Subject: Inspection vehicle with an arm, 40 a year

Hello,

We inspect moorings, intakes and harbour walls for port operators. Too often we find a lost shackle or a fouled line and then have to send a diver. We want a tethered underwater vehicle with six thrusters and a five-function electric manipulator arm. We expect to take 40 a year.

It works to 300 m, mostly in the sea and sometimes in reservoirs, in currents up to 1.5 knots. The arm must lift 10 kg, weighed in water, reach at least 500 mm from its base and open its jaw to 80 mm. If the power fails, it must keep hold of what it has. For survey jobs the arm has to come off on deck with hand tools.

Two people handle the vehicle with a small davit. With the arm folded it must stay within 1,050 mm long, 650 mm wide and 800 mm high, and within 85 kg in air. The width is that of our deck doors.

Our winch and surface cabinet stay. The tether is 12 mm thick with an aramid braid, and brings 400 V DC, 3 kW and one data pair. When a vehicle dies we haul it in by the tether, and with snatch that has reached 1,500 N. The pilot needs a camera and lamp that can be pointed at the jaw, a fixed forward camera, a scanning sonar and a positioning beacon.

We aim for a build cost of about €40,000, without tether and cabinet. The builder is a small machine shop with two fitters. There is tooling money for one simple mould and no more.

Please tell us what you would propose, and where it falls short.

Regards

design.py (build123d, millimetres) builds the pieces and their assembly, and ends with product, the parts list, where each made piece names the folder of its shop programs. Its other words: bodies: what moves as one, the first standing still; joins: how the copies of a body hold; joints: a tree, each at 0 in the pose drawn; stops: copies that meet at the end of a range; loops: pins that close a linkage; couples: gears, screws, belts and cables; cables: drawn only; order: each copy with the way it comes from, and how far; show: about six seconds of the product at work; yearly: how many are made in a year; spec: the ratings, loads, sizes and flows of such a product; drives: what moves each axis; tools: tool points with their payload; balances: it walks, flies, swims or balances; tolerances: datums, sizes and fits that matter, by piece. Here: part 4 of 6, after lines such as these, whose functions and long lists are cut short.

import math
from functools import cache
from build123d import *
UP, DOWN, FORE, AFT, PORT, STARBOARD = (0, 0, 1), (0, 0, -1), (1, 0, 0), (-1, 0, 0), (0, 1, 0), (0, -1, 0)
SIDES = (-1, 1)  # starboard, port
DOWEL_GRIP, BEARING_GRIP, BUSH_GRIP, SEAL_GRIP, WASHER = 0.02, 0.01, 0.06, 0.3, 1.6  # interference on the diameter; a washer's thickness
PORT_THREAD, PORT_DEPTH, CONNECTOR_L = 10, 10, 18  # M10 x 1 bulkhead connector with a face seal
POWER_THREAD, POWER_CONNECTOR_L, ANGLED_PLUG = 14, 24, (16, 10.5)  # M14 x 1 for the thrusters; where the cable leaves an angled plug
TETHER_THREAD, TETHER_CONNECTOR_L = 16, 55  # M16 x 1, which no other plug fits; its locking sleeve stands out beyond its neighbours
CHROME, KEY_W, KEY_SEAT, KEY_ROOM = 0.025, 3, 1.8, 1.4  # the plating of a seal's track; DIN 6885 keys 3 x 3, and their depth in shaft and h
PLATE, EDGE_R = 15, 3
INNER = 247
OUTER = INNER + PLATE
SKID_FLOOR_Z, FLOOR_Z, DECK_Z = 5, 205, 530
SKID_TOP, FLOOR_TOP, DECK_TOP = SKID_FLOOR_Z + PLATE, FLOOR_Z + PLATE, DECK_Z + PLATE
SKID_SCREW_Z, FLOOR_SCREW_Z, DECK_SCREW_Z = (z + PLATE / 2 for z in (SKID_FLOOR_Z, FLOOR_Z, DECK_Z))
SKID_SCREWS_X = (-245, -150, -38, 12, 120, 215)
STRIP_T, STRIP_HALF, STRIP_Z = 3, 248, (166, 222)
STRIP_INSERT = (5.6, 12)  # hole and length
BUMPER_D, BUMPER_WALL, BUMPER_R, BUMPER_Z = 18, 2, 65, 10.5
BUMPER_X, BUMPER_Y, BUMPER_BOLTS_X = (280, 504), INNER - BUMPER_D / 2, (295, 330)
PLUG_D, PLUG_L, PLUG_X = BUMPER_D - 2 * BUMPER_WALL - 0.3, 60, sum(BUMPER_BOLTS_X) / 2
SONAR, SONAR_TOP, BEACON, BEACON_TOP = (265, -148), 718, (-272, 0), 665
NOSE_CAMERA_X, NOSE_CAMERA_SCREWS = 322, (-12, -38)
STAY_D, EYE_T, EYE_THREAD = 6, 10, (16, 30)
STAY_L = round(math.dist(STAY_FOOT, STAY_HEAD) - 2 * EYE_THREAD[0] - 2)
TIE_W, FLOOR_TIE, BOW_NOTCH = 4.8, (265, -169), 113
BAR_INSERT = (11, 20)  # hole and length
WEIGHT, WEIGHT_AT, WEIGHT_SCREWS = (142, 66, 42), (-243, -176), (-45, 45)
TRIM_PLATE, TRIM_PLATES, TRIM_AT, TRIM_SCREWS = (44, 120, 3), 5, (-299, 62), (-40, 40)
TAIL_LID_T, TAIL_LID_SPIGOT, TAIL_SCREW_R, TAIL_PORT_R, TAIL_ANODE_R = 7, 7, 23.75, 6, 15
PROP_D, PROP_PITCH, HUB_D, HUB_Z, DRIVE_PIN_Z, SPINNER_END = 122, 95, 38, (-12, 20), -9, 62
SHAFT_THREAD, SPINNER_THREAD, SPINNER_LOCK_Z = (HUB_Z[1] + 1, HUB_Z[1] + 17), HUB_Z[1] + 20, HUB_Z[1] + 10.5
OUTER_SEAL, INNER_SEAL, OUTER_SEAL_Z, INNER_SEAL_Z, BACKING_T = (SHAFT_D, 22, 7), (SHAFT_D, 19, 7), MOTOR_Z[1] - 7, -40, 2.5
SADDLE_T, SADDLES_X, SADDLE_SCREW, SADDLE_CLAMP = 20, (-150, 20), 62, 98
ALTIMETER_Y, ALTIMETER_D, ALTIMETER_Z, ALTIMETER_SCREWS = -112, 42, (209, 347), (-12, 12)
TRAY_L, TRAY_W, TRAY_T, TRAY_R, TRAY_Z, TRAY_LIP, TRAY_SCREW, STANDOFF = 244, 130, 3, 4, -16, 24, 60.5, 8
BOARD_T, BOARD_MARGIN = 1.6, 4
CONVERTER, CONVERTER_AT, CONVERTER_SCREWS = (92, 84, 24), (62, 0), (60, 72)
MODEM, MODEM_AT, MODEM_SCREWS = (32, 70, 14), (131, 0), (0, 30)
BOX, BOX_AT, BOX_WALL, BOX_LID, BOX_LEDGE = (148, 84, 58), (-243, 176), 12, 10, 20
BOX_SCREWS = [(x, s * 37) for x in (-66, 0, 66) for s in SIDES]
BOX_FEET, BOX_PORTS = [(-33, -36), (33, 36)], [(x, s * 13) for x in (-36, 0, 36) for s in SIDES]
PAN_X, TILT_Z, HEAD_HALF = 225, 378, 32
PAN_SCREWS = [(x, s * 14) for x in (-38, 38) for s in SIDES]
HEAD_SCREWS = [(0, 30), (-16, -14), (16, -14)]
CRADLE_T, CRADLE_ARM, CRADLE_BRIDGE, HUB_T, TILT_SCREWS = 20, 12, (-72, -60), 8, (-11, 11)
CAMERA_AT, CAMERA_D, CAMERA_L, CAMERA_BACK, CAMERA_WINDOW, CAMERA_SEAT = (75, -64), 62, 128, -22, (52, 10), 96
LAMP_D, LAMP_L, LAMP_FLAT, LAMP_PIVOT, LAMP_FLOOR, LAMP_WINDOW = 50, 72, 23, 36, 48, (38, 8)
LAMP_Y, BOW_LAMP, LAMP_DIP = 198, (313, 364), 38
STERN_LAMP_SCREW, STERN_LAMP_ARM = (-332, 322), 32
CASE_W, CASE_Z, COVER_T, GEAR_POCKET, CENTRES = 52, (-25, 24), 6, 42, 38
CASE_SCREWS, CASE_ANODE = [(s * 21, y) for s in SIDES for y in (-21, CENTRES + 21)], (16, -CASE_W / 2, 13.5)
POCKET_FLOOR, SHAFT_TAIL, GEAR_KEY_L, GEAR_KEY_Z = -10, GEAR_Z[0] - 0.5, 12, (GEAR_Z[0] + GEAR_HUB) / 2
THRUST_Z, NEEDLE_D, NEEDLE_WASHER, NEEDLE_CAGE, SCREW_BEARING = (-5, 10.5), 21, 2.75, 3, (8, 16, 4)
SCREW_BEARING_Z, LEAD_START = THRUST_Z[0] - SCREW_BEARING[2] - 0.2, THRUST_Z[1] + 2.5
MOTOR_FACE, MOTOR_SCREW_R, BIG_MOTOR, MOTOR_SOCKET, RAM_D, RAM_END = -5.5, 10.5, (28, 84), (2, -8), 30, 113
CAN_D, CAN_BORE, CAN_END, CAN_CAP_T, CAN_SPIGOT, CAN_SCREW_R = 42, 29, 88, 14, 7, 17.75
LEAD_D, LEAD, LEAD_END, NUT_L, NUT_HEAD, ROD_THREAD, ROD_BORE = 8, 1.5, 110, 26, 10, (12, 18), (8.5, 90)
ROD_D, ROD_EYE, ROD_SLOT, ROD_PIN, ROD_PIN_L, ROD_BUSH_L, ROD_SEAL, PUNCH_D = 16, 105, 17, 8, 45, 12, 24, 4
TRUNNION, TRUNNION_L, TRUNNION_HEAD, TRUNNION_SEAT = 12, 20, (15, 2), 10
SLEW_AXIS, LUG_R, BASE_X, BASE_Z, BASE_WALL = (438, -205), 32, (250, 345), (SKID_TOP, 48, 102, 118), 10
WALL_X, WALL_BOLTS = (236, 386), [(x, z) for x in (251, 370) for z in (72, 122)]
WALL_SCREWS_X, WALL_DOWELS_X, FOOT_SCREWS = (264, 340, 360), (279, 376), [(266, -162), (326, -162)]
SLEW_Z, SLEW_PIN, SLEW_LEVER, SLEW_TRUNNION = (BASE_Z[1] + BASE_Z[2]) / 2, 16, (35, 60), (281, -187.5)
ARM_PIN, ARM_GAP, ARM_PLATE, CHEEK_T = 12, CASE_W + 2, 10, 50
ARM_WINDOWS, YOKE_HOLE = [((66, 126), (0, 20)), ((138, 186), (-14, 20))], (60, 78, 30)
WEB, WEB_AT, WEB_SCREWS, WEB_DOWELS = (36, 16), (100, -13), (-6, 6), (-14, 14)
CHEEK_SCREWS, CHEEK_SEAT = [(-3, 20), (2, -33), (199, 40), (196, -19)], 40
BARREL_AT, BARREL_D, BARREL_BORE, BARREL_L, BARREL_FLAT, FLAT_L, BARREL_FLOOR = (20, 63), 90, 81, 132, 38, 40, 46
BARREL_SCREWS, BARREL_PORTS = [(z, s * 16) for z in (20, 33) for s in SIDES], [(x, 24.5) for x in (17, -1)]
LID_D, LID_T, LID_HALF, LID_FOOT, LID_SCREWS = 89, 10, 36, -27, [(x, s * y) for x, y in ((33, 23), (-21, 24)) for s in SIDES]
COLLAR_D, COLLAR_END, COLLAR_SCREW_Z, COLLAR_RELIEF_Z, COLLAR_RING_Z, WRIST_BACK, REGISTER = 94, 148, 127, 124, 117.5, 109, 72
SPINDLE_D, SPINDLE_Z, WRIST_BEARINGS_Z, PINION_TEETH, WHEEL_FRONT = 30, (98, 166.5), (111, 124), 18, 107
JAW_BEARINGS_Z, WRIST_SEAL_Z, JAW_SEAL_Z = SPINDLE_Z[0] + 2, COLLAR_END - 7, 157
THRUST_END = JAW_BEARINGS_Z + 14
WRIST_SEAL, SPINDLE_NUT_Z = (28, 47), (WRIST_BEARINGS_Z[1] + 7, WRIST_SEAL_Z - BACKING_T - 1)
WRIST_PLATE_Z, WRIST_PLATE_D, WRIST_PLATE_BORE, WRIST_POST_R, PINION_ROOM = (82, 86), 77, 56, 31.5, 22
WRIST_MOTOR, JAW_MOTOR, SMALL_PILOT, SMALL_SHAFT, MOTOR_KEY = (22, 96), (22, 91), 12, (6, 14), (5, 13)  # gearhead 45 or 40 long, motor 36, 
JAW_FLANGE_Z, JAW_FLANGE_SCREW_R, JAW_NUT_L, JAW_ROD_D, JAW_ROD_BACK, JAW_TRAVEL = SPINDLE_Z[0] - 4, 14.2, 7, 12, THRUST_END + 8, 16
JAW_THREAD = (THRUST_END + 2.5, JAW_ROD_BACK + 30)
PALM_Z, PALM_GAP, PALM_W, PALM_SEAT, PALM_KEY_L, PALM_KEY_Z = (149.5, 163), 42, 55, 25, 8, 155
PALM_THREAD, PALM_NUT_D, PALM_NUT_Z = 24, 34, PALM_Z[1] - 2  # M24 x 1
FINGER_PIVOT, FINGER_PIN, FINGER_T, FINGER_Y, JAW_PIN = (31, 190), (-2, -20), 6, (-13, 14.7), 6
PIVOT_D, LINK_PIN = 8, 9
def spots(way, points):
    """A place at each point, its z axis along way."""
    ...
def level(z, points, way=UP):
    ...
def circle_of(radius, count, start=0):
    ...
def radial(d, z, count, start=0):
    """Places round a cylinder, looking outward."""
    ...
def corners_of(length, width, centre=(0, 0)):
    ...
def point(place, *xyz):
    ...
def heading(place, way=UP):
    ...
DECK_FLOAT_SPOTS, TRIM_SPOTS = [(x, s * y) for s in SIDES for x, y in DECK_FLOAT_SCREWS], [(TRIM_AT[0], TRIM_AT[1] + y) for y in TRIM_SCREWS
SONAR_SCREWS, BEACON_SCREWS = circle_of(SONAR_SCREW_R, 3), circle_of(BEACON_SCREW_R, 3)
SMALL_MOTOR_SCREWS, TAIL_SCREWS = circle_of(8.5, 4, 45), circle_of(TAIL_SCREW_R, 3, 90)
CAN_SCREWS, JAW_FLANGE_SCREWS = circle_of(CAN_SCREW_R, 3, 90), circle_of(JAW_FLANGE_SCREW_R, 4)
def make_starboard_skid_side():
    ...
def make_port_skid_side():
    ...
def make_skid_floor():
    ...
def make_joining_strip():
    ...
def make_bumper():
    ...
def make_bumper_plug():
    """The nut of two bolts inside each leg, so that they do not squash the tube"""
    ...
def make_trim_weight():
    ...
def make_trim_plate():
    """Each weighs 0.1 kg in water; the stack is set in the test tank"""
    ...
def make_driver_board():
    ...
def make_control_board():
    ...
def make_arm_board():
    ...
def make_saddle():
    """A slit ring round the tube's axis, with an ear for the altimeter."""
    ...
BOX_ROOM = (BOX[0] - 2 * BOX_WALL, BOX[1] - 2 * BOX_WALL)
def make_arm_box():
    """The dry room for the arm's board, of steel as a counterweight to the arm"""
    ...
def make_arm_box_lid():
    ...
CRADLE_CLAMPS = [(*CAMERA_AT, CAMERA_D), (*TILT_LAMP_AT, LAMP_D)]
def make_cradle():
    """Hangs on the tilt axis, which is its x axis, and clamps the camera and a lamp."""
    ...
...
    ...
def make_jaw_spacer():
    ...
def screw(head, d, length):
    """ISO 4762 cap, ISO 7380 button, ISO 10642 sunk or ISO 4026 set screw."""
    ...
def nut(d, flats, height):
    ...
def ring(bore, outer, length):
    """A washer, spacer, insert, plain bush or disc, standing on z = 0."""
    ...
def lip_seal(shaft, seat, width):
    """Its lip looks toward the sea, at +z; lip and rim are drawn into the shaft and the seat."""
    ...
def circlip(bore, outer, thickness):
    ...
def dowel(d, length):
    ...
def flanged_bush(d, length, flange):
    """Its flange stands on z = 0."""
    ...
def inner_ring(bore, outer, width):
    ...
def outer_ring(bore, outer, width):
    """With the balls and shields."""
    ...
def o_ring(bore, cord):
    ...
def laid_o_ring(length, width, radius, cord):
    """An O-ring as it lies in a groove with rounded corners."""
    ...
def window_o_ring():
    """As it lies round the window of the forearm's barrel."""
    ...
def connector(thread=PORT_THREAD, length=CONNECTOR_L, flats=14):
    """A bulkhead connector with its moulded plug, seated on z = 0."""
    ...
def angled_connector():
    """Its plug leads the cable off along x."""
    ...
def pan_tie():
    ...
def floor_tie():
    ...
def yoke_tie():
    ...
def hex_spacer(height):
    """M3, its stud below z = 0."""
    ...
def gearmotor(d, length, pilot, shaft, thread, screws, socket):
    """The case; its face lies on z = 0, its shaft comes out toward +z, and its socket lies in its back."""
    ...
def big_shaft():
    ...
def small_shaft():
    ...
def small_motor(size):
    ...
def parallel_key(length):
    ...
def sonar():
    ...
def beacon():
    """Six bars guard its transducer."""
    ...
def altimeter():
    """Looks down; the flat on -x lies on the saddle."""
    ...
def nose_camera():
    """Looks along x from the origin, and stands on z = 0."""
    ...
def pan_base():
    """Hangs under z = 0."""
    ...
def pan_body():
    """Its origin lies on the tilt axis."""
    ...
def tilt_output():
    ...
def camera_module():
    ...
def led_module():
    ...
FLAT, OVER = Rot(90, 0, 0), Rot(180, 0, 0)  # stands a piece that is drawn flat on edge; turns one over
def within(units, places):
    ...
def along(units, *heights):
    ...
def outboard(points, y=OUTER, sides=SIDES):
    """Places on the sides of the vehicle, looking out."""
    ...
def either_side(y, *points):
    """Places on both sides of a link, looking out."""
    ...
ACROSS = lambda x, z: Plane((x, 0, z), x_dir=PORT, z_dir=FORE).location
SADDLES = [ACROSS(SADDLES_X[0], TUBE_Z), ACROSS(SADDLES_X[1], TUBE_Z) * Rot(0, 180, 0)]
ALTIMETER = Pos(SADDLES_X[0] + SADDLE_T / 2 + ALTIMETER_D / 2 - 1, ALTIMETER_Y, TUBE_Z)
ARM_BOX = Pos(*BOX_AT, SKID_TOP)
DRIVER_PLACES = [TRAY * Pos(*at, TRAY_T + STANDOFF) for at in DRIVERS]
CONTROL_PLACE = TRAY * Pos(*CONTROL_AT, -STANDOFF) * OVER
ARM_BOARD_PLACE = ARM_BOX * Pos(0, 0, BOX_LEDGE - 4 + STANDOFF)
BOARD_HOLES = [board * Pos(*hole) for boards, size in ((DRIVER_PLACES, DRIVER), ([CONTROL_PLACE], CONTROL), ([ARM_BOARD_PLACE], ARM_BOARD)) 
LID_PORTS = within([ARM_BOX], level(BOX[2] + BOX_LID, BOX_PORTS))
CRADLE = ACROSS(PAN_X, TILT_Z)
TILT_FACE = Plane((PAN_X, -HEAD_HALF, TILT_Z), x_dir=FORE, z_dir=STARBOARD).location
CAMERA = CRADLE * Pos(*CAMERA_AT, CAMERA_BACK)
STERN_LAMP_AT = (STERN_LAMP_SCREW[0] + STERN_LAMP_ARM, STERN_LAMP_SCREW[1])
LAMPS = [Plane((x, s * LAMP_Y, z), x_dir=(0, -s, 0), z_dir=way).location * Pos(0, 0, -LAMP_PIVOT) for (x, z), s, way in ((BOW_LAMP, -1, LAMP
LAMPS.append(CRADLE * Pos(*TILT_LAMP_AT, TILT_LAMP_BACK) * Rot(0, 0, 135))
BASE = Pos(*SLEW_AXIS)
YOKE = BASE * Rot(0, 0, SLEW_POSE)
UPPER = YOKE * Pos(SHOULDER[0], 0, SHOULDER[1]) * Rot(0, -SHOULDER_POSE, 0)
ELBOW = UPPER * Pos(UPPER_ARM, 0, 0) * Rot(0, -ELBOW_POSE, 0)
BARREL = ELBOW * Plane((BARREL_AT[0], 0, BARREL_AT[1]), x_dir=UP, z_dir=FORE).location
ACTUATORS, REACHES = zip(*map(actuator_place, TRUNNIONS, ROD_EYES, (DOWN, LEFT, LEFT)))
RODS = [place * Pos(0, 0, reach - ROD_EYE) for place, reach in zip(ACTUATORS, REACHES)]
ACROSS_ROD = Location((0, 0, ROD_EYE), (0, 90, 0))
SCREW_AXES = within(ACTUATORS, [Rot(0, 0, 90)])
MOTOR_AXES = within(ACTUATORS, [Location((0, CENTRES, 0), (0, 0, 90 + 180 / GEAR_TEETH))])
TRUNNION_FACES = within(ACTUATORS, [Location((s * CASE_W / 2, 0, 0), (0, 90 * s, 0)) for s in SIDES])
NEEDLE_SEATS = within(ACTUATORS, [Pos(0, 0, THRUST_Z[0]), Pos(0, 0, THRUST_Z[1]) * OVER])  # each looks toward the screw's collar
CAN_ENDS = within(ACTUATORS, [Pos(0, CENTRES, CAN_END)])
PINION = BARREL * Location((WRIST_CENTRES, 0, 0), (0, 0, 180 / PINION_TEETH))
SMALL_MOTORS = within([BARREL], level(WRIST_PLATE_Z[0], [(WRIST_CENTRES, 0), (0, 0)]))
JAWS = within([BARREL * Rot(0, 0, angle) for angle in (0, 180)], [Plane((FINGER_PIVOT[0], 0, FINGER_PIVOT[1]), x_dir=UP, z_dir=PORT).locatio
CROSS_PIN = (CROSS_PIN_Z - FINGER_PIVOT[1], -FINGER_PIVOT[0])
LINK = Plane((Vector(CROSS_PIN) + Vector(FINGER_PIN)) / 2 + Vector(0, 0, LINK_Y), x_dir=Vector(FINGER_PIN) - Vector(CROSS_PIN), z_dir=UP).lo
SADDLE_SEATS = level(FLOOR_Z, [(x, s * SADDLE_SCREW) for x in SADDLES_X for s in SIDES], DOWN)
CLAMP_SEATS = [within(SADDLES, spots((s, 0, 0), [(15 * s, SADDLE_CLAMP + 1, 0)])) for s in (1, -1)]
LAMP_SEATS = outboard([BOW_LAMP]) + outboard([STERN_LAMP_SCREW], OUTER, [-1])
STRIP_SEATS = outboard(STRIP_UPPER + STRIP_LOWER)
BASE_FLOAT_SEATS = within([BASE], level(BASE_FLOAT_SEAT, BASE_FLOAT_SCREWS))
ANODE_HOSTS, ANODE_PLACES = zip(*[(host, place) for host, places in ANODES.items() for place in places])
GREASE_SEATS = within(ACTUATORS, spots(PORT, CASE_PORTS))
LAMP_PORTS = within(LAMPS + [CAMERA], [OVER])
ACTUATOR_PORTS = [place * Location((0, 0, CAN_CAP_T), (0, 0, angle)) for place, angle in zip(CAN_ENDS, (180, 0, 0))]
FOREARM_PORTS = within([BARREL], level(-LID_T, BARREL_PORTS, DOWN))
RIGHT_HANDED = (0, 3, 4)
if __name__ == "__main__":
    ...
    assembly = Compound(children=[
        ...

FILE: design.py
        *[p * make_driver_board() for p in DRIVER_PLACES],  # Thruster driver board
        CONTROL_PLACE * make_control_board(),  # Control board-1
        ARM_BOARD_PLACE * make_arm_board(),  # Arm board-1
        *[p * hex_spacer(STANDOFF) for p in along(BOARD_HOLES, -STANDOFF)],  # Board spacer
        *[p * screw("cap", 3, 6) for p in along(BOARD_HOLES, BOARD_T)],  # Board screw
        *[p * make_saddle() for p in SADDLES],  # Saddle
        *[p * ring(6.4, 12, WASHER) for seats in CLAMP_SEATS for p in seats],  # Saddle clamp washer
        *[p * screw("cap", 6, 45) for p in along(CLAMP_SEATS[0], WASHER)],  # Saddle clamp screw
        *[p * nut(6, 10, 7) for p in along(CLAMP_SEATS[1], WASHER)],  # Saddle clamp nut
        *[p * screw("button", 6, 30) for p in along(SADDLE_SEATS, WASHER)],  # Saddle screw

        ALTIMETER * altimeter(),  # Altimeter-1
        *[p * screw("cap", 5, 30) for p in within(SADDLES[:1], level(-SADDLE_T / 2, [(ALTIMETER_Y, z) for z in ALTIMETER_SCREWS], DOWN))],  # Altimeter screw
        Pos(*SONAR, DECK_TOP) * sonar(),  # Sonar-1
        Pos(*BEACON, DECK_TOP) * beacon(),  # Beacon-1
        *[Pos(*at) * p * screw("cap", 5, 25) for at, points in ((SONAR, SONAR_SCREWS), (BEACON, BEACON_SCREWS)) for p in level(DECK_Z, points, DOWN)],  # Sensor screw
        Pos(NOSE_CAMERA_X, 0, DECK_TOP) * nose_camera(),  # Nose camera-1

        *[p * screw("cap", 4, 22) for p in level(DECK_Z, [(NOSE_CAMERA_X + x, 0) for x in NOSE_CAMERA_SCREWS], DOWN)],  # Nose camera screw
        Pos(PAN_X, 0, DECK_Z) * pan_base(),  # Pan base-1
        Pos(PAN_X, 0, TILT_Z) * pan_body(),  # Pan body-1
        *[p * screw("button", 3, 6) for p in spots(FORE, [(PAN_X + HEAD_HALF, y, TILT_Z + z) for y, z in HEAD_SCREWS])],  # Pan body screw
        TILT_FACE * tilt_output(),  # Tilt output-1
        *[Pos(PAN_X, 0) * p * screw("cap", 5, 20) for p in level(DECK_Z - 6, PAN_SCREWS, DOWN)],  # Pan base screw
        Pos(PAN_X, 0, TILT_Z + 66) * pan_tie(),  # Pan head tie-1
        ACROSS(FLOOR_TIE[0], 0) * floor_tie(),  # Floor tie-1
        CRADLE * make_cradle(),  # Cradle-1
        TILT_FACE * Pos(0, 0, CRADLE_ARM) * make_tilt_hub(),  # Tilt hub-1
        *[TILT_FACE * p * screw("cap", 5, 25) for p in level(CRADLE_ARM + HUB_T - 5, [(0, y) for y in TILT_SCREWS])],  # Tilt hub screw
        *[CRADLE * Location((x + 9 * s, y - d / 2 - 13.5, 0), (0, 90 * s, 0)) * screw("cap", 4, 16) for (x, y, d), s in zip(CRADLE_CLAMPS, (1, -1))],  # Cradle clamp screw
        CAMERA * make_camera_housing(),  # Camera housing-1
        CAMERA * make_camera_bezel(),  # Camera bezel-1
        CAMERA * Pos(0, 0, CAMERA_L - 3 - CAMERA_WINDOW[1]) * ring(0, *CAMERA_WINDOW),  # Camera window-1
        CAMERA * Pos(0, 0, CAMERA_L - 7) * o_ring(CAMERA_WINDOW[0] - 0.5, 1.5),  # Camera O-ring-1
        CAMERA * Pos(0, 0, CAMERA_SEAT) * camera_module(),  # Camera module-1
        *[CAMERA * p * screw("cap", 2.5, 6) for p in level(CAMERA_SEAT + 2, circle_of(21.5, 2))],  # Camera module screw
        *[p * make_lamp_housing() for p in LAMPS],  # Lamp housing
        *[p * led_module() for p in along(LAMPS, LAMP_FLOOR)],  # LED module
        *[p * screw("cap", 3, 8) for p in within(LAMPS, level(LAMP_FLOOR + 2, circle_of(12.5, 2, 90)))],  # LED module screw
        *[p * ring(0, *LAMP_WINDOW) for p in along(LAMPS, LAMP_L - 4 - LAMP_WINDOW[1])],  # Lamp window
        *[p * o_ring(LAMP_WINDOW[0] - 0.5, 1.5) for p in along(LAMPS, LAMP_L - 0.5 - LAMP_WINDOW[1])],  # Lamp O-ring
        *[p * circlip(33, 40, 1.5) for p in along(LAMPS, LAMP_L - 4)],  # Lamp circlip
        *[p * connector() for p in LAMP_PORTS],  # Lamp connector
        *[p * make_lamp_post() for p in outboard([BOW_LAMP], LAMP_Y + LAMP_FLAT)],  # Lamp post
        *[p * ring(6.4, 12, WASHER) for p in LAMP_SEATS],  # Lamp washer
        *[p * screw("button", 6, 50) for p in along(LAMP_SEATS[:2], WASHER)],  # Lamp post screw
        Pos(STERN_LAMP_SCREW[0] + STERN_LAMP_ARM / 2, -LAMP_Y - LAMP_FLAT, STERN_LAMP_SCREW[1]) * FLAT * make_stern_lamp_arm(),  # Stern lamp arm-1
        *[p * screw("cap", 6, 20) for p in outboard([STERN_LAMP_AT], INNER - 16, [-1])],  # Stern lamp screw
        *[p * screw("button", 6, 30) for p in along(LAMP_SEATS[2:], WASHER)],  # Stern lamp arm screw

        Pos(0, 0, SKID_FLOOR_Z) * make_skid_floor(),  # Skid floor-1
        Pos(0, -INNER, 0) * FLAT * make_starboard_skid_side(),  # Starboard skid side-1
        Pos(0, OUTER, 0) * FLAT * make_port_skid_side(),  # Port skid side-1
        *[p * screw("sunk", 5, 30) for p in outboard([(x, SKID_SCREW_Z) for x in SKID_SCREWS_X])],  # Skid screw
        *[Pos(0, y, 0) * FLAT * make_joining_strip() for y in (-OUTER, OUTER + STRIP_T)],  # Joining strip
        *[p * ring(4, STRIP_INSERT[0] + BUSH_GRIP, STRIP_INSERT[1]) for p in along(STRIP_SEATS, -STRIP_INSERT[1])],  # Strip insert
        *[p * screw("button", 4, 16) for p in along(STRIP_SEATS, STRIP_T)],  # Joining strip screw
        Pos(0, 0, BUMPER_Z) * make_bumper(),  # Bumper-1
        *[p * screw("sunk", 5, 30) for p in outboard([(x, BUMPER_Z) for x in BUMPER_BOLTS_X])],  # Bumper bolt
        *[Pos(0, s * (INNER - BUMPER_WALL - PLUG_D / 2)) * ACROSS(PLUG_X, BUMPER_Z) * make_bumper_plug() for s in SIDES],  # Bumper plug
        Pos(*WEIGHT_AT, SKID_TOP) * make_trim_weight(),  # Trim weight-1
        *[Pos(*TRIM_AT, SKID_TOP + k * TRIM_PLATE[2]) * make_trim_plate() for k in range(TRIM_PLATES)],  # Trim plate
        *[p * screw("sunk", 6, 50) for p in level(SKID_FLOOR_Z, TRIM_SPOTS, DOWN)],  # Trim plate screw
        *[p * nut(6, 10, 7) for p in level(SKID_TOP + TRIM_PLATES * TRIM_PLATE[2], TRIM_SPOTS)],  # Trim plate nut
        *[p * screw("sunk", 8, 30) for p in level(SKID_FLOOR_Z, [(WEIGHT_AT[0] + x, WEIGHT_AT[1]) for x in WEIGHT_SCREWS] + FOOT_SCREWS, DOWN)],  # Skid floor bolt
        ARM_BOX * make_arm_box(),  # Arm box-1
        ARM_BOX * Pos(0, 0, BOX[2]) * make_arm_box_lid(),  # Arm box lid-1
        ARM_BOX * Pos(0, 0, BOX[2] - 0.55) * laid_o_ring(BOX_ROOM[0] + 4.9, BOX_ROOM[1] + 4.9, 7.95, 2),  # Arm box O-ring-1
        *[ARM_BOX * p * screw("cap", 4, 16) for p in level(BOX[2] + BOX_LID, BOX_SCREWS)],  # Arm box lid screw
        *[ARM_BOX * p * screw("sunk", 5, 25) for p in level(-PLATE, BOX_FEET, DOWN)],  # Arm box screw
        *[p * connector() for p in LID_PORTS],  # Arm box connector

        *[p * make_gear_case() for p in ACTUATORS],  # Gear case
        *[p * make_gear_cover() for p in along(ACTUATORS, CASE_Z[0])],  # Gear cover
        *[p * Pos(0, CENTRES / 2, CASE_Z[0] + 0.4) * laid_o_ring(GEAR_POCKET + 4.3, GEAR_POCKET + CENTRES + 4.3, GEAR_POCKET / 2 + 2.1, 1.5) for p in ACTUATORS],  # Gear cover O-ring
        *[p * screw("sunk", 3, 12) for p in within(ACTUATORS, level(CASE_Z[0] - COVER_T, CASE_SCREWS, DOWN))],  # Gear cover screw
        *[p * ring(5.7, 10, 1) for p in GREASE_SEATS],  # Grease screw washer
        *[p * screw("button", 5, 8) for p in along(GREASE_SEATS, 1)],  # Grease screw
        *[p * Pos(0, CENTRES) * make_motor_can() for p in ACTUATORS],  # Motor can
        *[p * Pos(0, CENTRES, RING_Z + 0.3) * o_ring(35.5, 1.5) for p in ACTUATORS],  # Motor can O-ring
        *[p * make_can_cap() for p in CAN_ENDS],  # Can cap
        *[p * o_ring(CAN_BORE - 2.5, 1.5) for p in along(CAN_ENDS, -CAN_SPIGOT / 2)],  # Can cap O-ring
        *[p * screw("cap", 2.5, 20) for p in within(CAN_ENDS, level(CAN_CAP_T, CAN_SCREWS))],  # Can cap screw
        *[p * angled_connector() for p in ACTUATOR_PORTS],  # Actuator connector
        *[p * make_ram_tube() for p in ACTUATORS],  # Ram tube
        *[p * o_ring(23.5, 1.5) for p in along(ACTUATORS, RING_Z + 0.3)],  # Ram tube O-ring
        *[p * lip_seal(ROD_D, ROD_SEAL, 5) for p in along(ACTUATORS, RAM_END - 5)],  # Rod seal
        *[p * Pos(0, CENTRES, MOTOR_FACE) * OVER * gearmotor(*BIG_MOTOR, 14, LEAD_D, 3, tuple(circle_of(MOTOR_SCREW_R, 3, -90)), (MOTOR_SOCKET[0], -MOTOR_SOCKET[1])) for p in ACTUATORS],  # Actuator gearmotor
        *[p * Pos(0, 0, MOTOR_FACE) * OVER * big_shaft() for p in MOTOR_AXES],  # Actuator gearmotor shaft
        *[p * screw("cap", 3, 10) for p in within(ACTUATORS, level(POCKET_FLOOR, [(x, CENTRES + y) for x, y in circle_of(MOTOR_SCREW_R, 3, 90)], DOWN))],  # Gearmotor screw
        *[p * make_actuator_gear() for p in SCREW_AXES + MOTOR_AXES],  # Actuator gear
        *[p * make_lead_screw() for p in SCREW_AXES],  # Lead screw
        *[p * Pos(LEAD_D / 2 - KEY_SEAT, 0, GEAR_KEY_Z) * parallel_key(GEAR_KEY_L) for p in SCREW_AXES],  # Gear key
        *[p * ring(LEAD_D + 0.1, NEEDLE_D - 0.1, NEEDLE_WASHER) for p in NEEDLE_SEATS],  # Needle bearing washer
        *[p * ring(LEAD_D + 0.04, NEEDLE_D - 0.2, NEEDLE_CAGE) for p in along(NEEDLE_SEATS, NEEDLE_WASHER)],  # Needle bearing cage
        *[p * inner_ring(*SCREW_BEARING) for p in along(ACTUATORS, SCREW_BEARING_Z)],  # Screw bearing inner ring
        *[p * outer_ring(*SCREW_BEARING) for p in along(ACTUATORS, SCREW_BEARING_Z)],  # Screw bearing outer ring
        *[p * make_lead_nut() for p in along(RODS, -NUT_HEAD)],  # Lead nut
        *[p * make_actuator_rod() for p in RODS],  # Actuator rod
        *[p * ACROSS_ROD * Pos(0, 0, -ROD_BUSH_L / 2) * ring(ROD_PIN + 0.04, ROD_PIN + 2 + BUSH_GRIP, ROD_BUSH_L) for p in RODS],  # Rod eye bush
        *[p * ACROSS_ROD * Pos(0, 0, -ROD_PIN_L / 2) * dowel(ROD_PIN, ROD_PIN_L) for p in RODS],  # Rod pin
        *[p * flanged_bush(TRUNNION, 9, 20) for p in TRUNNION_FACES],  # Trunnion bush
        *[p * make_trunnion_pin() for p in along(TRUNNION_FACES, -9)],  # Trunnion pin

        Pos(0, BASE_WALL - INNER, 0) * FLAT * make_base_wall(),  # Base wall-1
        BASE * Pos(0, 0, BASE_Z[0]) * make_base_foot(),  # Base foot-1
        BASE * Pos(0, 0, BASE_Z[2]) * make_base_top(),  # Base top-1
        BASE * Pos(0, 0, BASE_Z[3]) * make_base_float(),  # Base float-1
        *[p * ring(6.4, 18, WASHER) for p in BASE_FLOAT_SEATS],  # Base float washer
        *[p * screw("cap", 6, 30) for p in along(BASE_FLOAT_SEATS, WASHER)],  # Base float screw
        *[p * dowel(5, 20) for p in along(outboard(WALL_DOWELS, INNER, [-1]), -20)],  # Base dowel
        *[p * screw("sunk", 6, 20) for p in outboard(WALL_SCREWS, INNER, [-1])],  # Base wall screw
        *[p * screw("sunk", 6, 22) for p in outboard(WALL_BOLTS, OUTER, [-1])],  # Base bolt
        BASE * Pos(0, 0, BASE_Z[3]) * make_slew_pin(),  # Slew pin-1
        BASE * Location((SLEW_PIN / 2 + 20, 0, sum(BASE_Z[2:]) / 2), (0, 90, 0)) * screw("set", 6, 20),  # Slew pin set screw-1
        YOKE * make_yoke(),  # Yoke-1
        YOKE * ACROSS(YOKE_HOLE[0], 0) * yoke_tie(),  # Yoke tie-1
        *[YOKE * Location((0, 0, SLEW_Z + s * CASE_W / 2), (90 - 90 * s, 0, 0)) * flanged_bush(SLEW_PIN, 15, 24) for s in SIDES],  # Slew bush
        *[p * flanged_bush(ARM_PIN, 15, 20) for p in within([UPPER, ELBOW], either_side(CASE_W / 2, (0, 0)))],  # Arm bush
        *[p * FLAT * make_arm_pin() for p in (UPPER, ELBOW)],  # Arm pin
        *[UPPER * Pos(0, y, 0) * FLAT * make_arm_plate() for y in (-ARM_GAP / 2, ARM_GAP / 2 + ARM_PLATE)],  # Arm plate
        UPPER * Pos(WEB_AT[0], 0, WEB_AT[1]) * FLAT * make_arm_web(),  # Arm web-1
        *[UPPER * p * dowel(4, 20) for p in either_side(ARM_GAP / 2 + ARM_PLATE - 20, *WEB_DOWEL_SPOTS)],  # Web dowel
        *[UPPER * p * screw("cap", 6, 20) for p in either_side(ARM_GAP / 2 + ARM_PLATE, *WEB_SPOTS)],  # Arm web screw
        UPPER * Pos(0, -ARM_GAP / 2 - ARM_PLATE, 0) * FLAT * make_right_cheek(),  # Right cheek-1
        UPPER * Pos(0, ARM_GAP / 2 + ARM_PLATE, 0) * FLAT * make_left_cheek(),  # Left cheek-1
        *[UPPER * p * ring(6.4, 12, WASHER) for p in either_side(ARM_GAP / 2 + ARM_PLATE + CHEEK_SEAT, *CHEEK_SCREWS)],  # Cheek washer
        *[UPPER * p * screw("cap", 6, 50) for p in either_side(ARM_GAP / 2 + ARM_PLATE + CHEEK_SEAT + WASHER, *CHEEK_SCREWS)],  # Cheek screw
        ELBOW * make_elbow_bracket(),  # Elbow bracket-1
        *[ELBOW * p * screw("cap", 6, 25) for p in level(BRACKET_PAD[0], [(BARREL_AT[0] + z, y) for z, y in BARREL_SCREWS], DOWN)],  # Elbow bracket screw

        BARREL * make_forearm_barrel(),  # Forearm barrel-1
        BARREL * make_forearm_lid(),  # Forearm lid-1
        BARREL * Pos(0, 0, 0.4) * window_o_ring(),  # Forearm lid O-ring-1
        *[BARREL * p * screw("sunk", 3, 16) for p in level(-LID_T, LID_SCREWS, DOWN)],  # Forearm lid screw
        *[p * connector() for p in FOREARM_PORTS],  # Forearm connector
        BARREL * make_wrist_housing(),  # Wrist housing-1
        BARREL * Pos(0, 0, COLLAR_RING_Z) * o_ring(BARREL_BORE - 3, 2),  # Wrist housing O-ring-1
        *[BARREL * p * screw("button", 4, 12) for p in radial(BARREL_D, COLLAR_SCREW_Z, 4, 45)],  # Wrist housing screw
        *[p * inner_ring(SPINDLE_D, 42, 7) for p in along([BARREL], *WRIST_BEARINGS_Z)],  # Wrist bearing inner ring
        *[p * outer_ring(SPINDLE_D, 42, 7) for p in along([BARREL], *WRIST_BEARINGS_Z)],  # Wrist bearing outer ring
        BARREL * Pos(0, 0, SPINDLE_NUT_Z[0]) * make_spindle_nut(),  # Spindle nut-1
        BARREL * Pos(0, 0, WRIST_SEAL_Z - BACKING_T) * make_seal_backing_ring(),  # Seal backing ring-1
        BARREL * Pos(0, 0, WRIST_SEAL_Z) * lip_seal(*WRIST_SEAL, 7),  # Wrist seal-1
        BARREL * make_wrist_spindle(),  # Wrist spindle-1
        PINION * make_wrist_pinion(),  # Wrist pinion-1
        PINION * Pos(0, 0, WRIST_BACK) * ring(6.02, 8 + BUSH_GRIP, 6),  # Pinion bush-1
        BARREL * make_wrist_plate(),  # Wrist plate-1
        *[BARREL * p * screw("cap", 4, 35) for p in level(WRIST_PLATE_Z[0], WRIST_POSTS, DOWN)],  # Wrist plate screw
        SMALL_MOTORS[0] * small_motor(WRIST_MOTOR),  # Wrist gearmotor-1
        PINION * Pos(0, 0, WRIST_PLATE_Z[0]) * small_shaft(),  # Wrist gearmotor shaft-1
        *[SMALL_MOTORS[0] * p * screw("cap", 2, 8) for p in level(WRIST_PLATE_Z[1] - WRIST_PLATE_Z[0], SMALL_MOTOR_SCREWS)],  # Wrist gearmotor screw
        SMALL_MOTORS[1] * small_motor(JAW_MOTOR),  # Jaw gearmotor-1
        SMALL_MOTORS[1] * small_shaft(),  # Jaw gearmotor shaft-1
        *[SMALL_MOTORS[1] * p * screw("cap", 2, 8) for p in level(WRIST_PLATE_Z[1] - WRIST_PLATE_Z[0], SMALL_MOTOR_SCREWS)],  # Jaw gearmotor screw
        BARREL * make_jaw_flange(),  # Jaw flange-1
        *[BARREL * p * screw("cap", 2.5, 10) for p in level(JAW_FLANGE_Z, JAW_FLANGE_SCREWS, DOWN)],  # Jaw flange screw
        BARREL * make_jaw_screw(),  # Jaw screw-1
        *[p * inner_ring(8, 22, 7) for p in along([BARREL], JAW_BEARINGS_Z, JAW_BEARINGS_Z + 7)],  # Thrust bearing inner ring
        *[p * outer_ring(8, 22, 7) for p in along([BARREL], JAW_BEARINGS_Z, JAW_BEARINGS_Z + 7)],  # Thrust bearing outer ring
        BARREL * Pos(0, 0, THRUST_END) * make_jaw_nut(),  # Jaw nut-1
        BARREL * Pos(0, 0, THRUST_END) * make_jaw_stop_ring(),  # Jaw stop ring-1
        BARREL * make_jaw_rod(),  # Jaw rod-1
        BARREL * Pos(0, 0, JAW_SEAL_Z) * lip_seal(JAW_ROD_D, 18, 5),  # Jaw rod seal-1
        BARREL * make_palm(),  # Palm-1
        *[BARREL * Rot(0, 0, angle) * Pos(PALM_SEAT / 2 - KEY_SEAT, 0, PALM_KEY_Z) * parallel_key(PALM_KEY_L) for angle in (0, 180)],  # Palm key
        BARREL * Pos(0, 0, PALM_NUT_Z) * make_palm_nut(),  # Palm nut-1
        *[p * make_finger() for p in along(JAWS, *FINGER_Y)],  # Finger
        *[p * LINK * make_jaw_link() for p in JAWS],  # Jaw link
        *[p * make_jaw_spacer() for p in along(JAWS, 0.1 - PALM_GAP / 2)],  # Jaw spacer
        *[p * Pos(*FINGER_PIN) * make_finger_pin() for p in JAWS],  # Finger pin
        *[p * ring(PIVOT_D + 0.04, PIVOT_D + 2 + BUSH_GRIP, 6) for p in along(JAWS, -PALM_W / 2, PALM_W / 2 - 6)],  # Palm bush
        *[p * dowel(PIVOT_D, PALM_W) for p in along(JAWS, -PALM_W / 2)],  # Finger pivot
        JAWS[0] * Pos(*CROSS_PIN, -PALM_W / 2) * dowel(JAW_PIN, PALM_W),  # Cross pin-1
    ])


# ---------------------------------------------------------------- Product

def one(name, unit=0):
    return f"{name}-{unit + 1}"


def some(name, count, unit=0):
    """The names of one unit's copies, where each unit has count of them."""
    return [one(name, unit * count + k) for k in range(count)]


def back(way):
    return -Vector(way)


def put(names, way, travel=80):
    return {"put": [names] if isinstance(names, str) else names, "from": list(Vector(way)), "travel": travel}


def singly(names, places, travel=30):
    """Screws and plugs that each go in along their own axis."""
    return [put(name, heading(place), travel) for name, place in zip(names, places)]


def group(name, first, *steps):
    return {"group": name, "steps": [{"put": [first]}, *steps]}


def made(name, material, finish, **more):
    return {name: {"folder": name.lower().replace(" ", "_"), "material": material, "finish": finish, **more}}


def thread(male, d, pitch, start, end):
    """start and end are points, or heights on the z axis."""
    start, end = ([0, 0, p] if isinstance(p, (int, float)) else list(p) for p in (start, end))
    return {"male": male, "d": d, "pitch": pitch, "from": start, "to": end}


def tapped(places, d, depth):
    pitch = {2: 0.4, 3: 0.5, 4: 0.7, 5: 0.8, 6: 1}[d]
    return [thread(False, d, pitch, place.position, point(place, 0, 0, -depth)) for place in places]


def stainless(**kinds):
    return {name.replace("_", " "): {"bought": size, "material": STEEL, "finish": "stainless steel"} for name, size in kinds.items()}


def unit(name, bought, material, finish, grams=None, **more):
    return {name: {"bought": bought, "material": material, "finish": finish, **({"grams": grams} if grams else {}), **more}}


def rings(name, bought):
    return {f"{name} {part} ring": {"bought": bought, "material": "bearing steel 100Cr6", "finish": "steel"} for part in ("inner", "outer")}


ALLOY, STEEL, BRONZE, NITRILE = "aluminium 6061-T6", "stainless steel 316", "phosphor bronze", "rubber NBR"
GREY, BLACK, ANODISED, BRIGHT, RUBBER = "#b2b4b7 plastic", "#232425 plastic", "#2b2c2e anodised aluminium", "stainless steel", "black rubber"
CONNECTOR = dict(bought="subsea bulkhead connector M10 x 1 with face seal and keyed moulded plug, 600 V 15 A", material=NITRILE, finish=RUBBER, grams=18, threads=[thread(True, PORT_THREAD, 1, 0, -6)])
POWER_CONNECTOR = dict(bought="subsea bulkhead connector M14 x 1 with face seal and keyed moulded plug, 600 V 25 A", material=NITRILE, finish=RUBBER, grams=35, threads=[thread(True, POWER_THREAD, 1, 0, -6)])
TETHER_CONNECTOR = dict(bought="subsea bulkhead connector M16 x 1 with face seal and locking sleeve, pins in the bulkhead and sockets in the plug, earth first, 1000 V 15 A", material=NITRILE, finish=RUBBER, grams=70,
                        threads=[thread(True, TETHER_THREAD, 1, 0, -6)])
PLUG_THREAD = CONNECTOR["threads"]
PAN_TILT = "subsea pan and tilt servo actuator 48 V 20 W, with worm gears and encoders, 300 m"
ACTUATOR_MOTOR = "brushless gear motor 28 mm, 48 V 140 W, planetary 25:1, 2.8 N m at 320 rpm, with multi-turn absolute encoder and speed controller"
HAND_MOTOR = "brushless gear motor 22 mm, 48 V 25 W, planetary {} with multi-turn absolute encoder and speed controller"
THRUSTER_MOTOR = "frameless brushless motor 46 x 52, 48 V 400 W, 1.3 N m at 2600 rpm, with Hall sensors"
NEEDLE_BEARING = "needle roller thrust bearing AXK 0821 with washers AS and LS, 8 x 21 x 5.75, static rating 20 kN"
BUSH = "polymer plain bearing for use under water, 80 N/mm2,"

PIECES = {
    **made("Floor", "PP", GREY), **made("Deck", "HDPE", BLACK), **made("Side plate", "PP", GREY), **made("Float", "foam", "#ffc413 paint"), **made("Rubbing strip", "PP", "#c9cacc plastic"),
    **made("Guard", STEEL, BRIGHT), **made("Short guard bar", STEEL, BRIGHT), **made("Long guard bar", STEEL, BRIGHT), **made("Guard lug", STEEL, BRIGHT),
    **made("Lift beam", ALLOY, ANODISED), **made("Lifting tab", STEEL, BRIGHT), **made("Tether socket", STEEL, BRIGHT), **made("Stay rail", ALLOY, "anodised aluminium"), **made("Stay", STEEL, BRIGHT, threads=[thread(True, STAY_D, 1, s * STAY_L / 2, s * (STAY_L / 2 - 16)) for s in SIDES]),
    **made("Ballast bar", ALLOY, ANODISED), **made("Trim float", "foam", "#2b2c2e paint"), **made("Deck float", "foam", "#2b2c2e paint"), **made("Floor float", "foam", "#2b2c2e paint"), **made("Trim plate", STEEL, BRIGHT),
    **made("Thruster housing", ALLOY, ANODISED), **made("Thruster cap", ALLOY, ANODISED), **made("Thruster lid", ALLOY, ANODISED), **made("Thruster backing ring", ALLOY, "aluminium"),
    **made("Thruster shaft", STEEL, BRIGHT, threads=[thread(True, 8, 1.25, *SHAFT_THREAD)]),
    **made("Nozzle", "PP-GF30", BLACK), **made("Right propeller", "PA12", BLACK), **made("Left propeller", "PA12", BLACK), **made("Pylon", ALLOY, ANODISED), **made("Pylon plate", ALLOY, ANODISED),
    **made("Spinner", "acetal (POM)", BLACK, threads=[thread(False, 8, 1.25, HUB_Z[1], SPINNER_THREAD)]),
    **made("Electronics tube", ALLOY, ANODISED), **made("End cap", ALLOY, ANODISED), **made("Bow cap", ALLOY, ANODISED), **made("Tray", "aluminium 5052-H32", "aluminium"), **made("Heat shoe", ALLOY, "aluminium"), **made("Saddle", "HDPE", BLACK),
    **made("Thruster driver board", "FR4", "green plastic"), **made("Control board", "FR4", "green plastic"), **made("Arm board", "FR4", "green plastic"),
    **made("Cradle", ALLOY, ANODISED), **made("Tilt hub", ALLOY, ANODISED), **made("Lamp housing", ALLOY, ANODISED), **made("Lamp post", ALLOY, "anodised aluminium"), **made("Stern lamp arm", ALLOY, ANODISED),
    **made("Camera housing", ALLOY, ANODISED, threads=[thread(True, 60, 1, CAMERA_L - 15, CAMERA_L - 3)]), **made("Camera bezel", "acetal (POM)", BLACK, threads=[thread(False, 60, 1, CAMERA_L - 16, CAMERA_L - 6)]),
    **made("Skid floor", "PP", GREY), **made("Starboard skid side", "PP", GREY), **made("Port skid side", "PP", GREY), **made("Joining strip", "aluminium 5052-H32", "anodised aluminium"),
    **made("Bumper", ALLOY, "anodised aluminium"), **made("Bumper plug", ALLOY, "anodised aluminium"), **made("Trim weight", STEEL, "#232425 paint"), **made("Arm box", STEEL, BRIGHT), **made("Arm box lid", STEEL, BRIGHT),
    **made("Gear case", ALLOY, ANODISED, threads=[thread(False, 24, 1.5, *THREAD_Z), thread(False, 36, 1.5, *[(0, CENTRES, z) for z in THREAD_Z])]), **made("Gear cover", ALLOY, ANODISED),
    **made("Motor can", ALLOY, ANODISED, threads=[thread(True, 36, 1.5, 9.5, 15.5)]), **made("Can cap", ALLOY, ANODISED), **made("Trunnion pin", STEEL, BRIGHT), **made("Ram tube", ALLOY, ANODISED, threads=[thread(True, 24, 1.5, THRUST_Z[1], 16)]),
    **made("Actuator gear", "alloy steel 42CrMo4", "steel"), **made("Lead screw", "alloy steel 42CrMo4", "steel", threads=[thread(True, LEAD_D, LEAD, LEAD_START, LEAD_END)]),
    **made("Lead nut", BRONZE, "bronze", threads=[thread(False, LEAD_D, LEAD, 0, NUT_L), thread(True, ROD_THREAD[0], 1, NUT_HEAD + 1.5, NUT_L)]), **made("Actuator rod", STEEL, BRIGHT, threads=[thread(False, ROD_THREAD[0], 1, 0, ROD_THREAD[1])]),
    **made("Base wall", ALLOY, ANODISED), **made("Base foot", ALLOY, ANODISED), **made("Base top", ALLOY, ANODISED), **made("Base float", "foam", BLACK), **made("Slew pin", STEEL, "blackened steel"), **made("Yoke", ALLOY, ANODISED),
    **made("Arm pin", STEEL, BRIGHT), **made("Arm plate", ALLOY, ANODISED), **made("Arm web", ALLOY, ANODISED), **made("Right cheek", "foam", "#2b2c2e paint"), **made("Left cheek", "foam", "#2b2c2e paint"),
    **made("Elbow bracket", ALLOY, ANODISED), **made("Forearm barrel", ALLOY, ANODISED), **made("Forearm lid", ALLOY, ANODISED), **made("Wrist housing", ALLOY, ANODISED), **made("Seal backing ring", ALLOY, "aluminium"), **made("Wrist plate", ALLOY, "aluminium"), **made("Jaw flange", ALLOY, ANODISED),

    **made("Wrist spindle", "stainless steel 420", BRIGHT, threads=[thread(True, PALM_THREAD, 1, PALM_NUT_Z + 1, SPINDLE_Z[1]), thread(True, SPINDLE_D, 1, SPINDLE_NUT_Z[0] + 1, SPINDLE_NUT_Z[1])]),
    **made("Spindle nut", STEEL, BRIGHT, threads=[thread(False, SPINDLE_D, 1, 0, SPINDLE_NUT_Z[1] - SPINDLE_NUT_Z[0])]), **made("Jaw nut", STEEL, BRIGHT, threads=[thread(False, LEAD_D, LEAD, JAW_THREAD[0] - THRUST_END, JAW_NUT_L)]), **made("Jaw stop ring", STEEL, BRIGHT),
    **made("Wrist pinion", "alloy steel 42CrMo4", "steel"), **made("Jaw screw", "alloy steel 42CrMo4", "steel", threads=[thread(True, LEAD_D, LEAD, *JAW_THREAD)]), **made("Jaw rod", BRONZE, "bronze", threads=[thread(False, LEAD_D, LEAD, JAW_ROD_BACK, JAW_THREAD[1] + 2)]),
    **made("Palm", ALLOY, ANODISED), **made("Palm nut", STEEL, BRIGHT, threads=[thread(False, PALM_THREAD, 1, 0, SPINDLE_Z[1] - PALM_NUT_Z)]),
    **made("Finger", ALLOY, ANODISED), **made("Finger pin", STEEL, BRIGHT), **made("Jaw link", BRONZE, "bronze"), **made("Jaw spacer", "acetal (POM)", BLACK),

    **stainless(Deck_screw="ISO7380 M6x35", Floor_screw="ISO7380 M6x30", Float_washer="large washer ISO 7093, 6.4 x 18 x 1.6", Float_bolt="ISO4762 M6x80", Rubbing_strip_screw="ISO10642 M5x25", Beam_screw="ISO4762 M6x55",
                Beam_washer="ISO7089 M6", Guard_screw="ISO7380 M5x16", Earth_screw="ISO4762 M4x8", Tether_socket_screw="ISO10642 M6x55", Tether_socket_nut="ISO7040 M6", Pylon_plate_screw="ISO10642 M6x25", Pan_body_screw="ISO7380 M3x6",
                Deck_float_screw="ISO10642 M6x30", Trim_plate_screw="ISO10642 M6x50", Trim_plate_nut="ISO7040 M6", Can_cap_screw="ISO4762 M2.5x20", Base_float_washer="large washer ISO 7093, 6.4 x 18 x 1.6", Base_float_screw="ISO4762 M6x30", Base_dowel="ISO2338 5x20", Web_dowel="ISO2338 4x20", Forearm_lid_screw="ISO10642 M3x16",
                Tab_bolt="ISO4762 M8x45", Rail_screw="ISO7380 M6x30", Stay_screw="ISO4762 M6x20", Trim_bar_screw="ISO7380 M6x35", Thruster_cap_screw="ISO7380 M3x10", Nozzle_screw="ISO7380 M4x10",
                Drive_pin="ISO2338 3x24", Spinner_set_screw="ISO4026 M4x12", Pylon_clamp_screw="ISO4762 M4x16", Pylon_screw="ISO4762 M6x20", End_cap_screw="ISO7380 M4x12", Tray_screw="ISO4762 M4x10", Module_screw="ISO4762 M3x8",
                Board_screw="ISO4762 M3x6", Saddle_clamp_screw="ISO4762 M6x45", Saddle_clamp_nut="ISO7040 M6", Saddle_screw="ISO7380 M6x30", Altimeter_screw="ISO4762 M5x30", Sensor_screw="ISO4762 M5x25",
                Nose_camera_screw="ISO4762 M4x22", Pan_base_screw="ISO4762 M5x20", Tilt_hub_screw="ISO4762 M5x25", Cradle_clamp_screw="ISO4762 M4x16", Camera_module_screw="ISO4762 M2.5x6",
                LED_module_screw="ISO4762 M3x8", Lamp_post_screw="ISO7380 M6x50", Stern_lamp_screw="ISO4762 M6x20", Stern_lamp_arm_screw="ISO7380 M6x30", Skid_screw="ISO10642 M5x30",
                Joining_strip_screw="ISO7380 M4x16", Bumper_bolt="ISO10642 M5x30", Skid_floor_bolt="ISO10642 M8x30", Arm_box_lid_screw="ISO4762 M4x16", Arm_box_screw="ISO10642 M5x25",
                Gear_cover_screw="ISO10642 M3x12", Gearmotor_screw="ISO4762 M3x10", Thruster_lid_screw="ISO4762 M2.5x12", Oil_screw="ISO7380 M5x8", Grease_screw="ISO7380 M5x8", Leak_probe_screw="ISO7380 M3x8", Base_wall_screw="ISO10642 M6x20",
                Base_bolt="ISO10642 M6x22", Slew_pin_set_screw="ISO4026 M6x20", Arm_web_screw="ISO4762 M6x20", Cheek_washer="ISO7089 M6", Cheek_screw="ISO4762 M6x50", Elbow_bracket_screw="ISO4762 M6x25",
                Wrist_housing_screw="ISO7380 M4x12", Wrist_plate_screw="ISO4762 M4x35", Wrist_gearmotor_screw="ISO4762 M2x8", Jaw_gearmotor_screw="ISO4762 M2x8",
                Jaw_flange_screw="ISO4762 M2.5x10", Palm_key="parallel key DIN 6885 A 3x3x8", Bonding_washer="serrated lock washer DIN 6798 A, 4.3 x 8 x 0.5",
                Floor_washer="ISO7089 M6", Saddle_clamp_washer="ISO7089 M6", Lamp_washer="ISO7089 M6", Anode_screw="ISO10642 M5x16"),
    **unit("Gear key", "parallel key DIN 6885 A 3x3x12", "steel C45", "steel"),
    **{f"{name} screw washer": {"bought": "bonded seal washer for M5, 5.7 x 10 x 1, with an NBR lip", "material": STEEL, "finish": BRIGHT} for name in ("Oil", "Grease")},
    **{name: {"bought": f"dowel pin {size} m6 of super duplex stainless steel 1.4410, yield 550 N/mm2", "material": "super duplex stainless steel 1.4410", "finish": BRIGHT}
       for name, size in (("Rod pin", "8 x 45"), ("Cross pin", "6 x 55"), ("Finger pivot", "8 x 55"))},
    **{f"{name} tie": {"bought": "nylon cable tie 4.8 x 300", "material": "PA6", "finish": BLACK, "flexible": True} for name in ("Pan head", "Floor", "Yoke")},
    **unit("Earth tag", "toothed ring terminal M4 for 1.5 mm2", "copper", "steel"),
    **unit("Float insert", "bonded threaded insert M5 x 16", STEEL, BRIGHT, threads=[thread(False, 5, 0.8, 0, 16)]),
    **unit("Trim float insert", "bonded threaded insert M6 x 20", STEEL, BRIGHT, threads=[thread(False, 6, 1, 0, BAR_INSERT[1])]),
    **unit("Strip insert", "knurled heat-set threaded insert M4 x 12", STEEL, BRIGHT, threads=[thread(False, 4, 0.7, 0, STRIP_INSERT[1])]),
    **unit("Tether potting", "epoxy socketing resin for aramid", "resin", BLACK), **unit("Bend restrictor", "polyurethane bend restrictor for 12 mm cable, 80 long", "TPU", RUBBER),
    **unit("Leak probe", "leak probe with sponge tip, two-core lead and JST PH plug, 3.3 V", "FR4", "green plastic"),
    **unit("Gap pad", "thermal gap pad 100 x 30 x 1.5, 5 W/mK, with a slip film on its outer face", "silicone", "grey rubber"),
    **unit("Stay eye", "rod eye M6 female", STEEL, BRIGHT, threads=tapped(spots(FORE, [(EYE_THREAD[1], 0, 0)]), 6, 16)),
    **unit("Board spacer", "hexagon spacer M3 x 8, male and female", "brass C360", "brass", threads=[thread(True, 3, 0.5, 0, -3), thread(False, 3, 0.5, STANDOFF, 1.5)]),
    **unit("Thruster stator", THRUSTER_MOTOR, "electrical steel M270-35A", "copper", 330), **unit("Thruster rotor", THRUSTER_MOTOR, "steel", "steel", 185),
    **rings("Front bearing", "BEARING 6001"), **rings("Tail bearing", "BEARING 6900"), **rings("Screw bearing", "open ball bearing 618/8, 8 x 16 x 4"),
    **{f"Needle bearing {part}": {"bought": NEEDLE_BEARING, "material": "bearing steel 100Cr6", "finish": "steel"} for part in ("washer", "cage")},
    **rings("Thrust bearing", "angular contact ball bearing 708 A, 8 x 22 x 7"), **rings("Wrist bearing", "angular contact ball bearing 71806, 30 x 42 x 7"),
    **unit("Anode", "zinc disc anode 20 x 8", "zinc", "zinc steel"),
    **{name: {"bought": f"high-pressure lip seal {size}, PTFE lip in an NBR case, 40 bar", "material": NITRILE, "finish": RUBBER} for name, size in
       (("Thruster shaft seal", "10 x 22 x 7"), ("Thruster inner seal", "10 x 19 x 7"), ("Rod seal", "16 x 24 x 5"), ("Wrist seal", "28 x 47 x 7"), ("Jaw rod seal", "12 x 18 x 5"))},
    **{f"{name} O-ring": {"bought": size, "material": NITRILE, "finish": RUBBER} for name, size in
       (("Thruster", "ORING 43x2"), ("Thruster lid", "ORING 38.5x1.5"), ("End cap", "ORING 134x2.5"), ("Camera", "ORING 51.5x1.5"), ("Lamp", "ORING 37.5x1.5"), ("Motor can", "ORING 35.5x1.5"), ("Ram tube", "ORING 23.5x1.5"),
        ("Can cap", "ORING 26.5x1.5"), ("Forearm lid", "O-ring 65 x 1.5, laid in its groove"), ("Wrist housing", "ORING 78x2"), ("Port", "ORING 12x1.5"), ("Gear cover", "O-ring 69 x 1.5, laid in its groove"), ("Arm box", "O-ring 117 x 2, laid in its groove"))},
    **{f"{name} connector": CONNECTOR for name in ("Housing", "Lamp", "Arm box", "Forearm")},
    "Power connector": POWER_CONNECTOR, "Tether connector": TETHER_CONNECTOR,
    "Thruster connector": {**POWER_CONNECTOR, "bought": POWER_CONNECTOR["bought"] + ", with long thread and inner socket", "threads": [thread(True, POWER_THREAD, 1, 0, -TAIL_LID_T - TAIL_LID_SPIGOT)]},
    "Actuator connector": {**CONNECTOR, "bought": CONNECTOR["bought"].replace("moulded plug", "right-angle plug")},
    **{name: {"bought": f"{BUSH} {size}", "material": "acetal (POM)", "finish": BLACK} for name, size in
       (("Pinion bush", "6 x 8 x 6"), ("Palm bush", "8 x 10 x 6"), ("Trunnion bush", "12 x 14 x 10, flanged"), ("Slew bush", "16 x 18 x 16, flanged"), ("Arm bush", "12 x 14 x 16, flanged"))},
    **unit("Rod eye bush", "bronze-backed PTFE plain bearing for use under water, 140 N/mm2, 8 x 10 x 12", BRONZE, "bronze"),
    **unit("Lamp circlip", "circlip DIN 472 38", "stainless spring steel 301", BRIGHT, flexible=True),
    **unit("Vent plug", "vacuum test and vent plug M10 x 1", STEEL, BRIGHT, threads=PLUG_THREAD), **unit("Depth sensor", "pressure sensor 0 to 40 bar, M10 x 1, 3.3 V", STEEL, BRIGHT, threads=PLUG_THREAD),
    **unit("Converter", "fixed-ratio DC converter 400 V to 48 V, 3000 W, with 10 A input fuse", ALLOY, "aluminium", 480, threads=tapped(level(0, corners_of(*CONVERTER_SCREWS)), 3, 7)),
    **unit("Tether modem", "tether modem with Ethernet switch 12 V 3 W", ALLOY, "aluminium", 45, threads=tapped(level(0, [(0, s * MODEM_SCREWS[1] / 2) for s in SIDES]), 3, 7)),
    **unit("Altimeter", "echo-sounding altimeter 12 V 2 W, 300 m", "acetal (POM)", BLACK, 330, threads=tapped(spots(AFT, [(1 - ALTIMETER_D / 2, 0, z) for z in ALTIMETER_SCREWS]), 5, 12)),
    **unit("Sonar", "scanning sonar head 12 V 10 W, 300 m", "acetal (POM)", "#2e2f31 plastic", 1400, threads=tapped(level(0, SONAR_SCREWS, DOWN), 5, 12)),
    **unit("Beacon", "acoustic positioning beacon 12 V 2 W, 300 m", "acetal (POM)", "#2e2f31 plastic", 620, threads=tapped(level(0, BEACON_SCREWS, DOWN), 5, 12)),
    **unit("Nose camera", "sealed wide-angle camera 12 V 2 W, 300 m", "acetal (POM)", BLACK, 110, threads=tapped(level(0, [(x, 0) for x in NOSE_CAMERA_SCREWS], DOWN), 4, 9)),
    **unit("Pan base", PAN_TILT, ALLOY, ANODISED, 330), **unit("Pan body", PAN_TILT, ALLOY, ANODISED, 950, threads=tapped(spots(FORE, [(HEAD_HALF, *at) for at in HEAD_SCREWS]), 3, 7)),
    **unit("Tilt output", PAN_TILT, STEEL, BRIGHT, 80, threads=tapped(level(0, [(0, y) for y in TILT_SCREWS]), 5, 14)),
    **unit("Camera module", "camera module 1080p with 2.8 to 12 mm zoom lens, 12 V 3 W", "ABS", BLACK, 90), **unit("Camera window", "toughened glass window 52 x 10", "glass", "clear"),
    **unit("LED module", "LED module with reflector and driver, 48 V 25 W, 3500 lm", ALLOY, "aluminium", 12), **unit("Lamp window", "toughened glass window 38 x 8", "glass", "clear"),
    **unit("Actuator gearmotor", ACTUATOR_MOTOR, "steel", "steel", 295, threads=tapped(level(0, circle_of(MOTOR_SCREW_R, 3, -90)), 3, 7.5)), **unit("Actuator gearmotor shaft", ACTUATOR_MOTOR, "steel", "steel"),
    **{f"{name} gearmotor{part}": {"bought": HAND_MOTOR.format(rating), "material": "steel", "finish": "steel", **more}
       for name, rating, grams in (("Wrist", "256:1, 4 N m at 45 rpm,", 210), ("Jaw", "96:1, 1.5 N m at 120 rpm,", 195))
       for part, more in (("", {"grams": grams, "threads": tapped(level(0, SMALL_MOTOR_SCREWS), 2, 5)}), (" shaft", {}))},
}

THRUSTER_NAMES = [f"{side} {where}" for where in ("bow", "stern", "vertical") for side in ("starboard", "port")]
ARM_AXES = ("slew", "shoulder", "elbow")
PROPELLERS = [one("Right propeller", RIGHT_HANDED.index(k)) if k in RIGHT_HANDED else one("Left propeller", k - sum(r < k for r in RIGHT_HANDED)) for k in range(6)]


def named(kinds, unit=0):
    return [one(kind, unit) for kind in kinds.split(", ")]


def lamp_parts(k):
    return named("Lamp housing, LED module, Lamp window, Lamp O-ring, Lamp circlip, Lamp connector", k) + some("LED module screw", 2, k)


BODIES = {
    "frame": ["Floor-1"],
    **{f"{name} propeller": named("Thruster shaft, Thruster rotor, Front bearing inner ring, Tail bearing inner ring, Drive pin, Spinner, Spinner set screw", k) + [PROPELLERS[k]] for k, name in enumerate(THRUSTER_NAMES)},
    "pan head": named("Pan body, Pan head tie") + some("Pan body screw", 3),
    "tilt head": named("Tilt output, Cradle, Tilt hub, Camera housing, Camera bezel, Camera window, Camera O-ring, Camera module") + some("Tilt hub screw", 2) + some("Cradle clamp screw", 2) + some("Camera module screw", 2) + lamp_parts(3) + ["Lamp connector-5"],
    "yoke": named("Yoke, Yoke tie") + some("Slew bush", 2) + some("Arm bush", 2) + some("Rod pin", 2),
    "upper arm": named("Arm web, Right cheek, Left cheek") + some("Arm plate", 2) + some("Arm pin", 2) + some("Arm web screw", 4) + some("Web dowel", 4) + some("Cheek washer", 8) + some("Cheek screw", 8) + some("Trunnion pin", 6)[2:],
    "forearm": named("Elbow bracket, Forearm barrel, Forearm lid, Forearm lid O-ring, Wrist housing, Wrist housing O-ring, Wrist seal, Seal backing ring, Pinion bush, Wrist plate, Wrist gearmotor, Jaw gearmotor") + some("Arm bush", 2, 1) + ["Rod pin-3"] + some("Elbow bracket screw", 4)
    + some("Forearm lid screw", 4) + some("Forearm connector", 2) + some("Wrist housing screw", 4) + some("Wrist bearing outer ring", 2) + some("Wrist plate screw", 3) + some("Wrist gearmotor screw", 4) + some("Jaw gearmotor screw", 4),
    "wrist pinion": named("Wrist pinion, Wrist gearmotor shaft"),
    "hand": named("Wrist spindle, Spindle nut, Jaw stop ring, Jaw flange, Jaw rod seal, Palm, Palm nut") + some("Palm key", 2) + some("Wrist bearing inner ring", 2) + some("Thrust bearing outer ring", 2) + some("Jaw flange screw", 4) + some("Palm bush", 4),
    "jaw screw": named("Jaw screw, Jaw nut, Jaw gearmotor shaft") + some("Thrust bearing inner ring", 2),
    "jaw rod": named("Jaw rod, Cross pin"),
    **{f"{name} finger": some("Finger", 2, k) + named("Finger pin, Finger pivot, Jaw spacer", k) for k, name in enumerate(("upper", "lower"))},
    **{f"{name} link": [one("Jaw link", k)] for k, name in enumerate(("upper", "lower"))},
}
for k, name in enumerate(ARM_AXES):
    BODIES[f"{name} actuator"] = (named("Gear case, Gear cover, Gear cover O-ring, Motor can, Motor can O-ring, Can cap, Can cap O-ring, Actuator connector, Ram tube, Ram tube O-ring, Rod seal, Actuator gearmotor, Screw bearing outer ring", k)
                                  + some("Gear cover screw", 4, k) + some("Can cap screw", 3, k) + some("Gearmotor screw", 3, k) + some("Needle bearing washer", 2, k) + some("Trunnion bush", 2, k)
                                  + some("Grease screw washer", 2, k) + some("Grease screw", 2, k))
    BODIES[f"{name} rod"] = named("Actuator rod, Lead nut, Rod eye bush", k)
    BODIES[f"{name} screw"] = named("Lead screw, Actuator gear, Gear key, Screw bearing inner ring", k) + some("Needle bearing cage", 2, k)
    BODIES[f"{name} motor"] = [one("Actuator gearmotor shaft", k), one("Actuator gear", 3 + k)]
for k, host in enumerate(ANODE_HOSTS):
    next((copies for copies in BODIES.values() if host in copies), BODIES["frame"]).extend(named("Anode, Anode screw", k))


def joint(name, on, moves, at, axis, kind="hinge", **more):
    return {"name": name, "type": kind, "on": on, "moves": moves, "at": list(Vector(at)), "axis": list(Vector(axis)), **more}


def from_pose(limits, pose):
    return [limit - pose for limit in limits]


AHEAD = heading(BARREL)
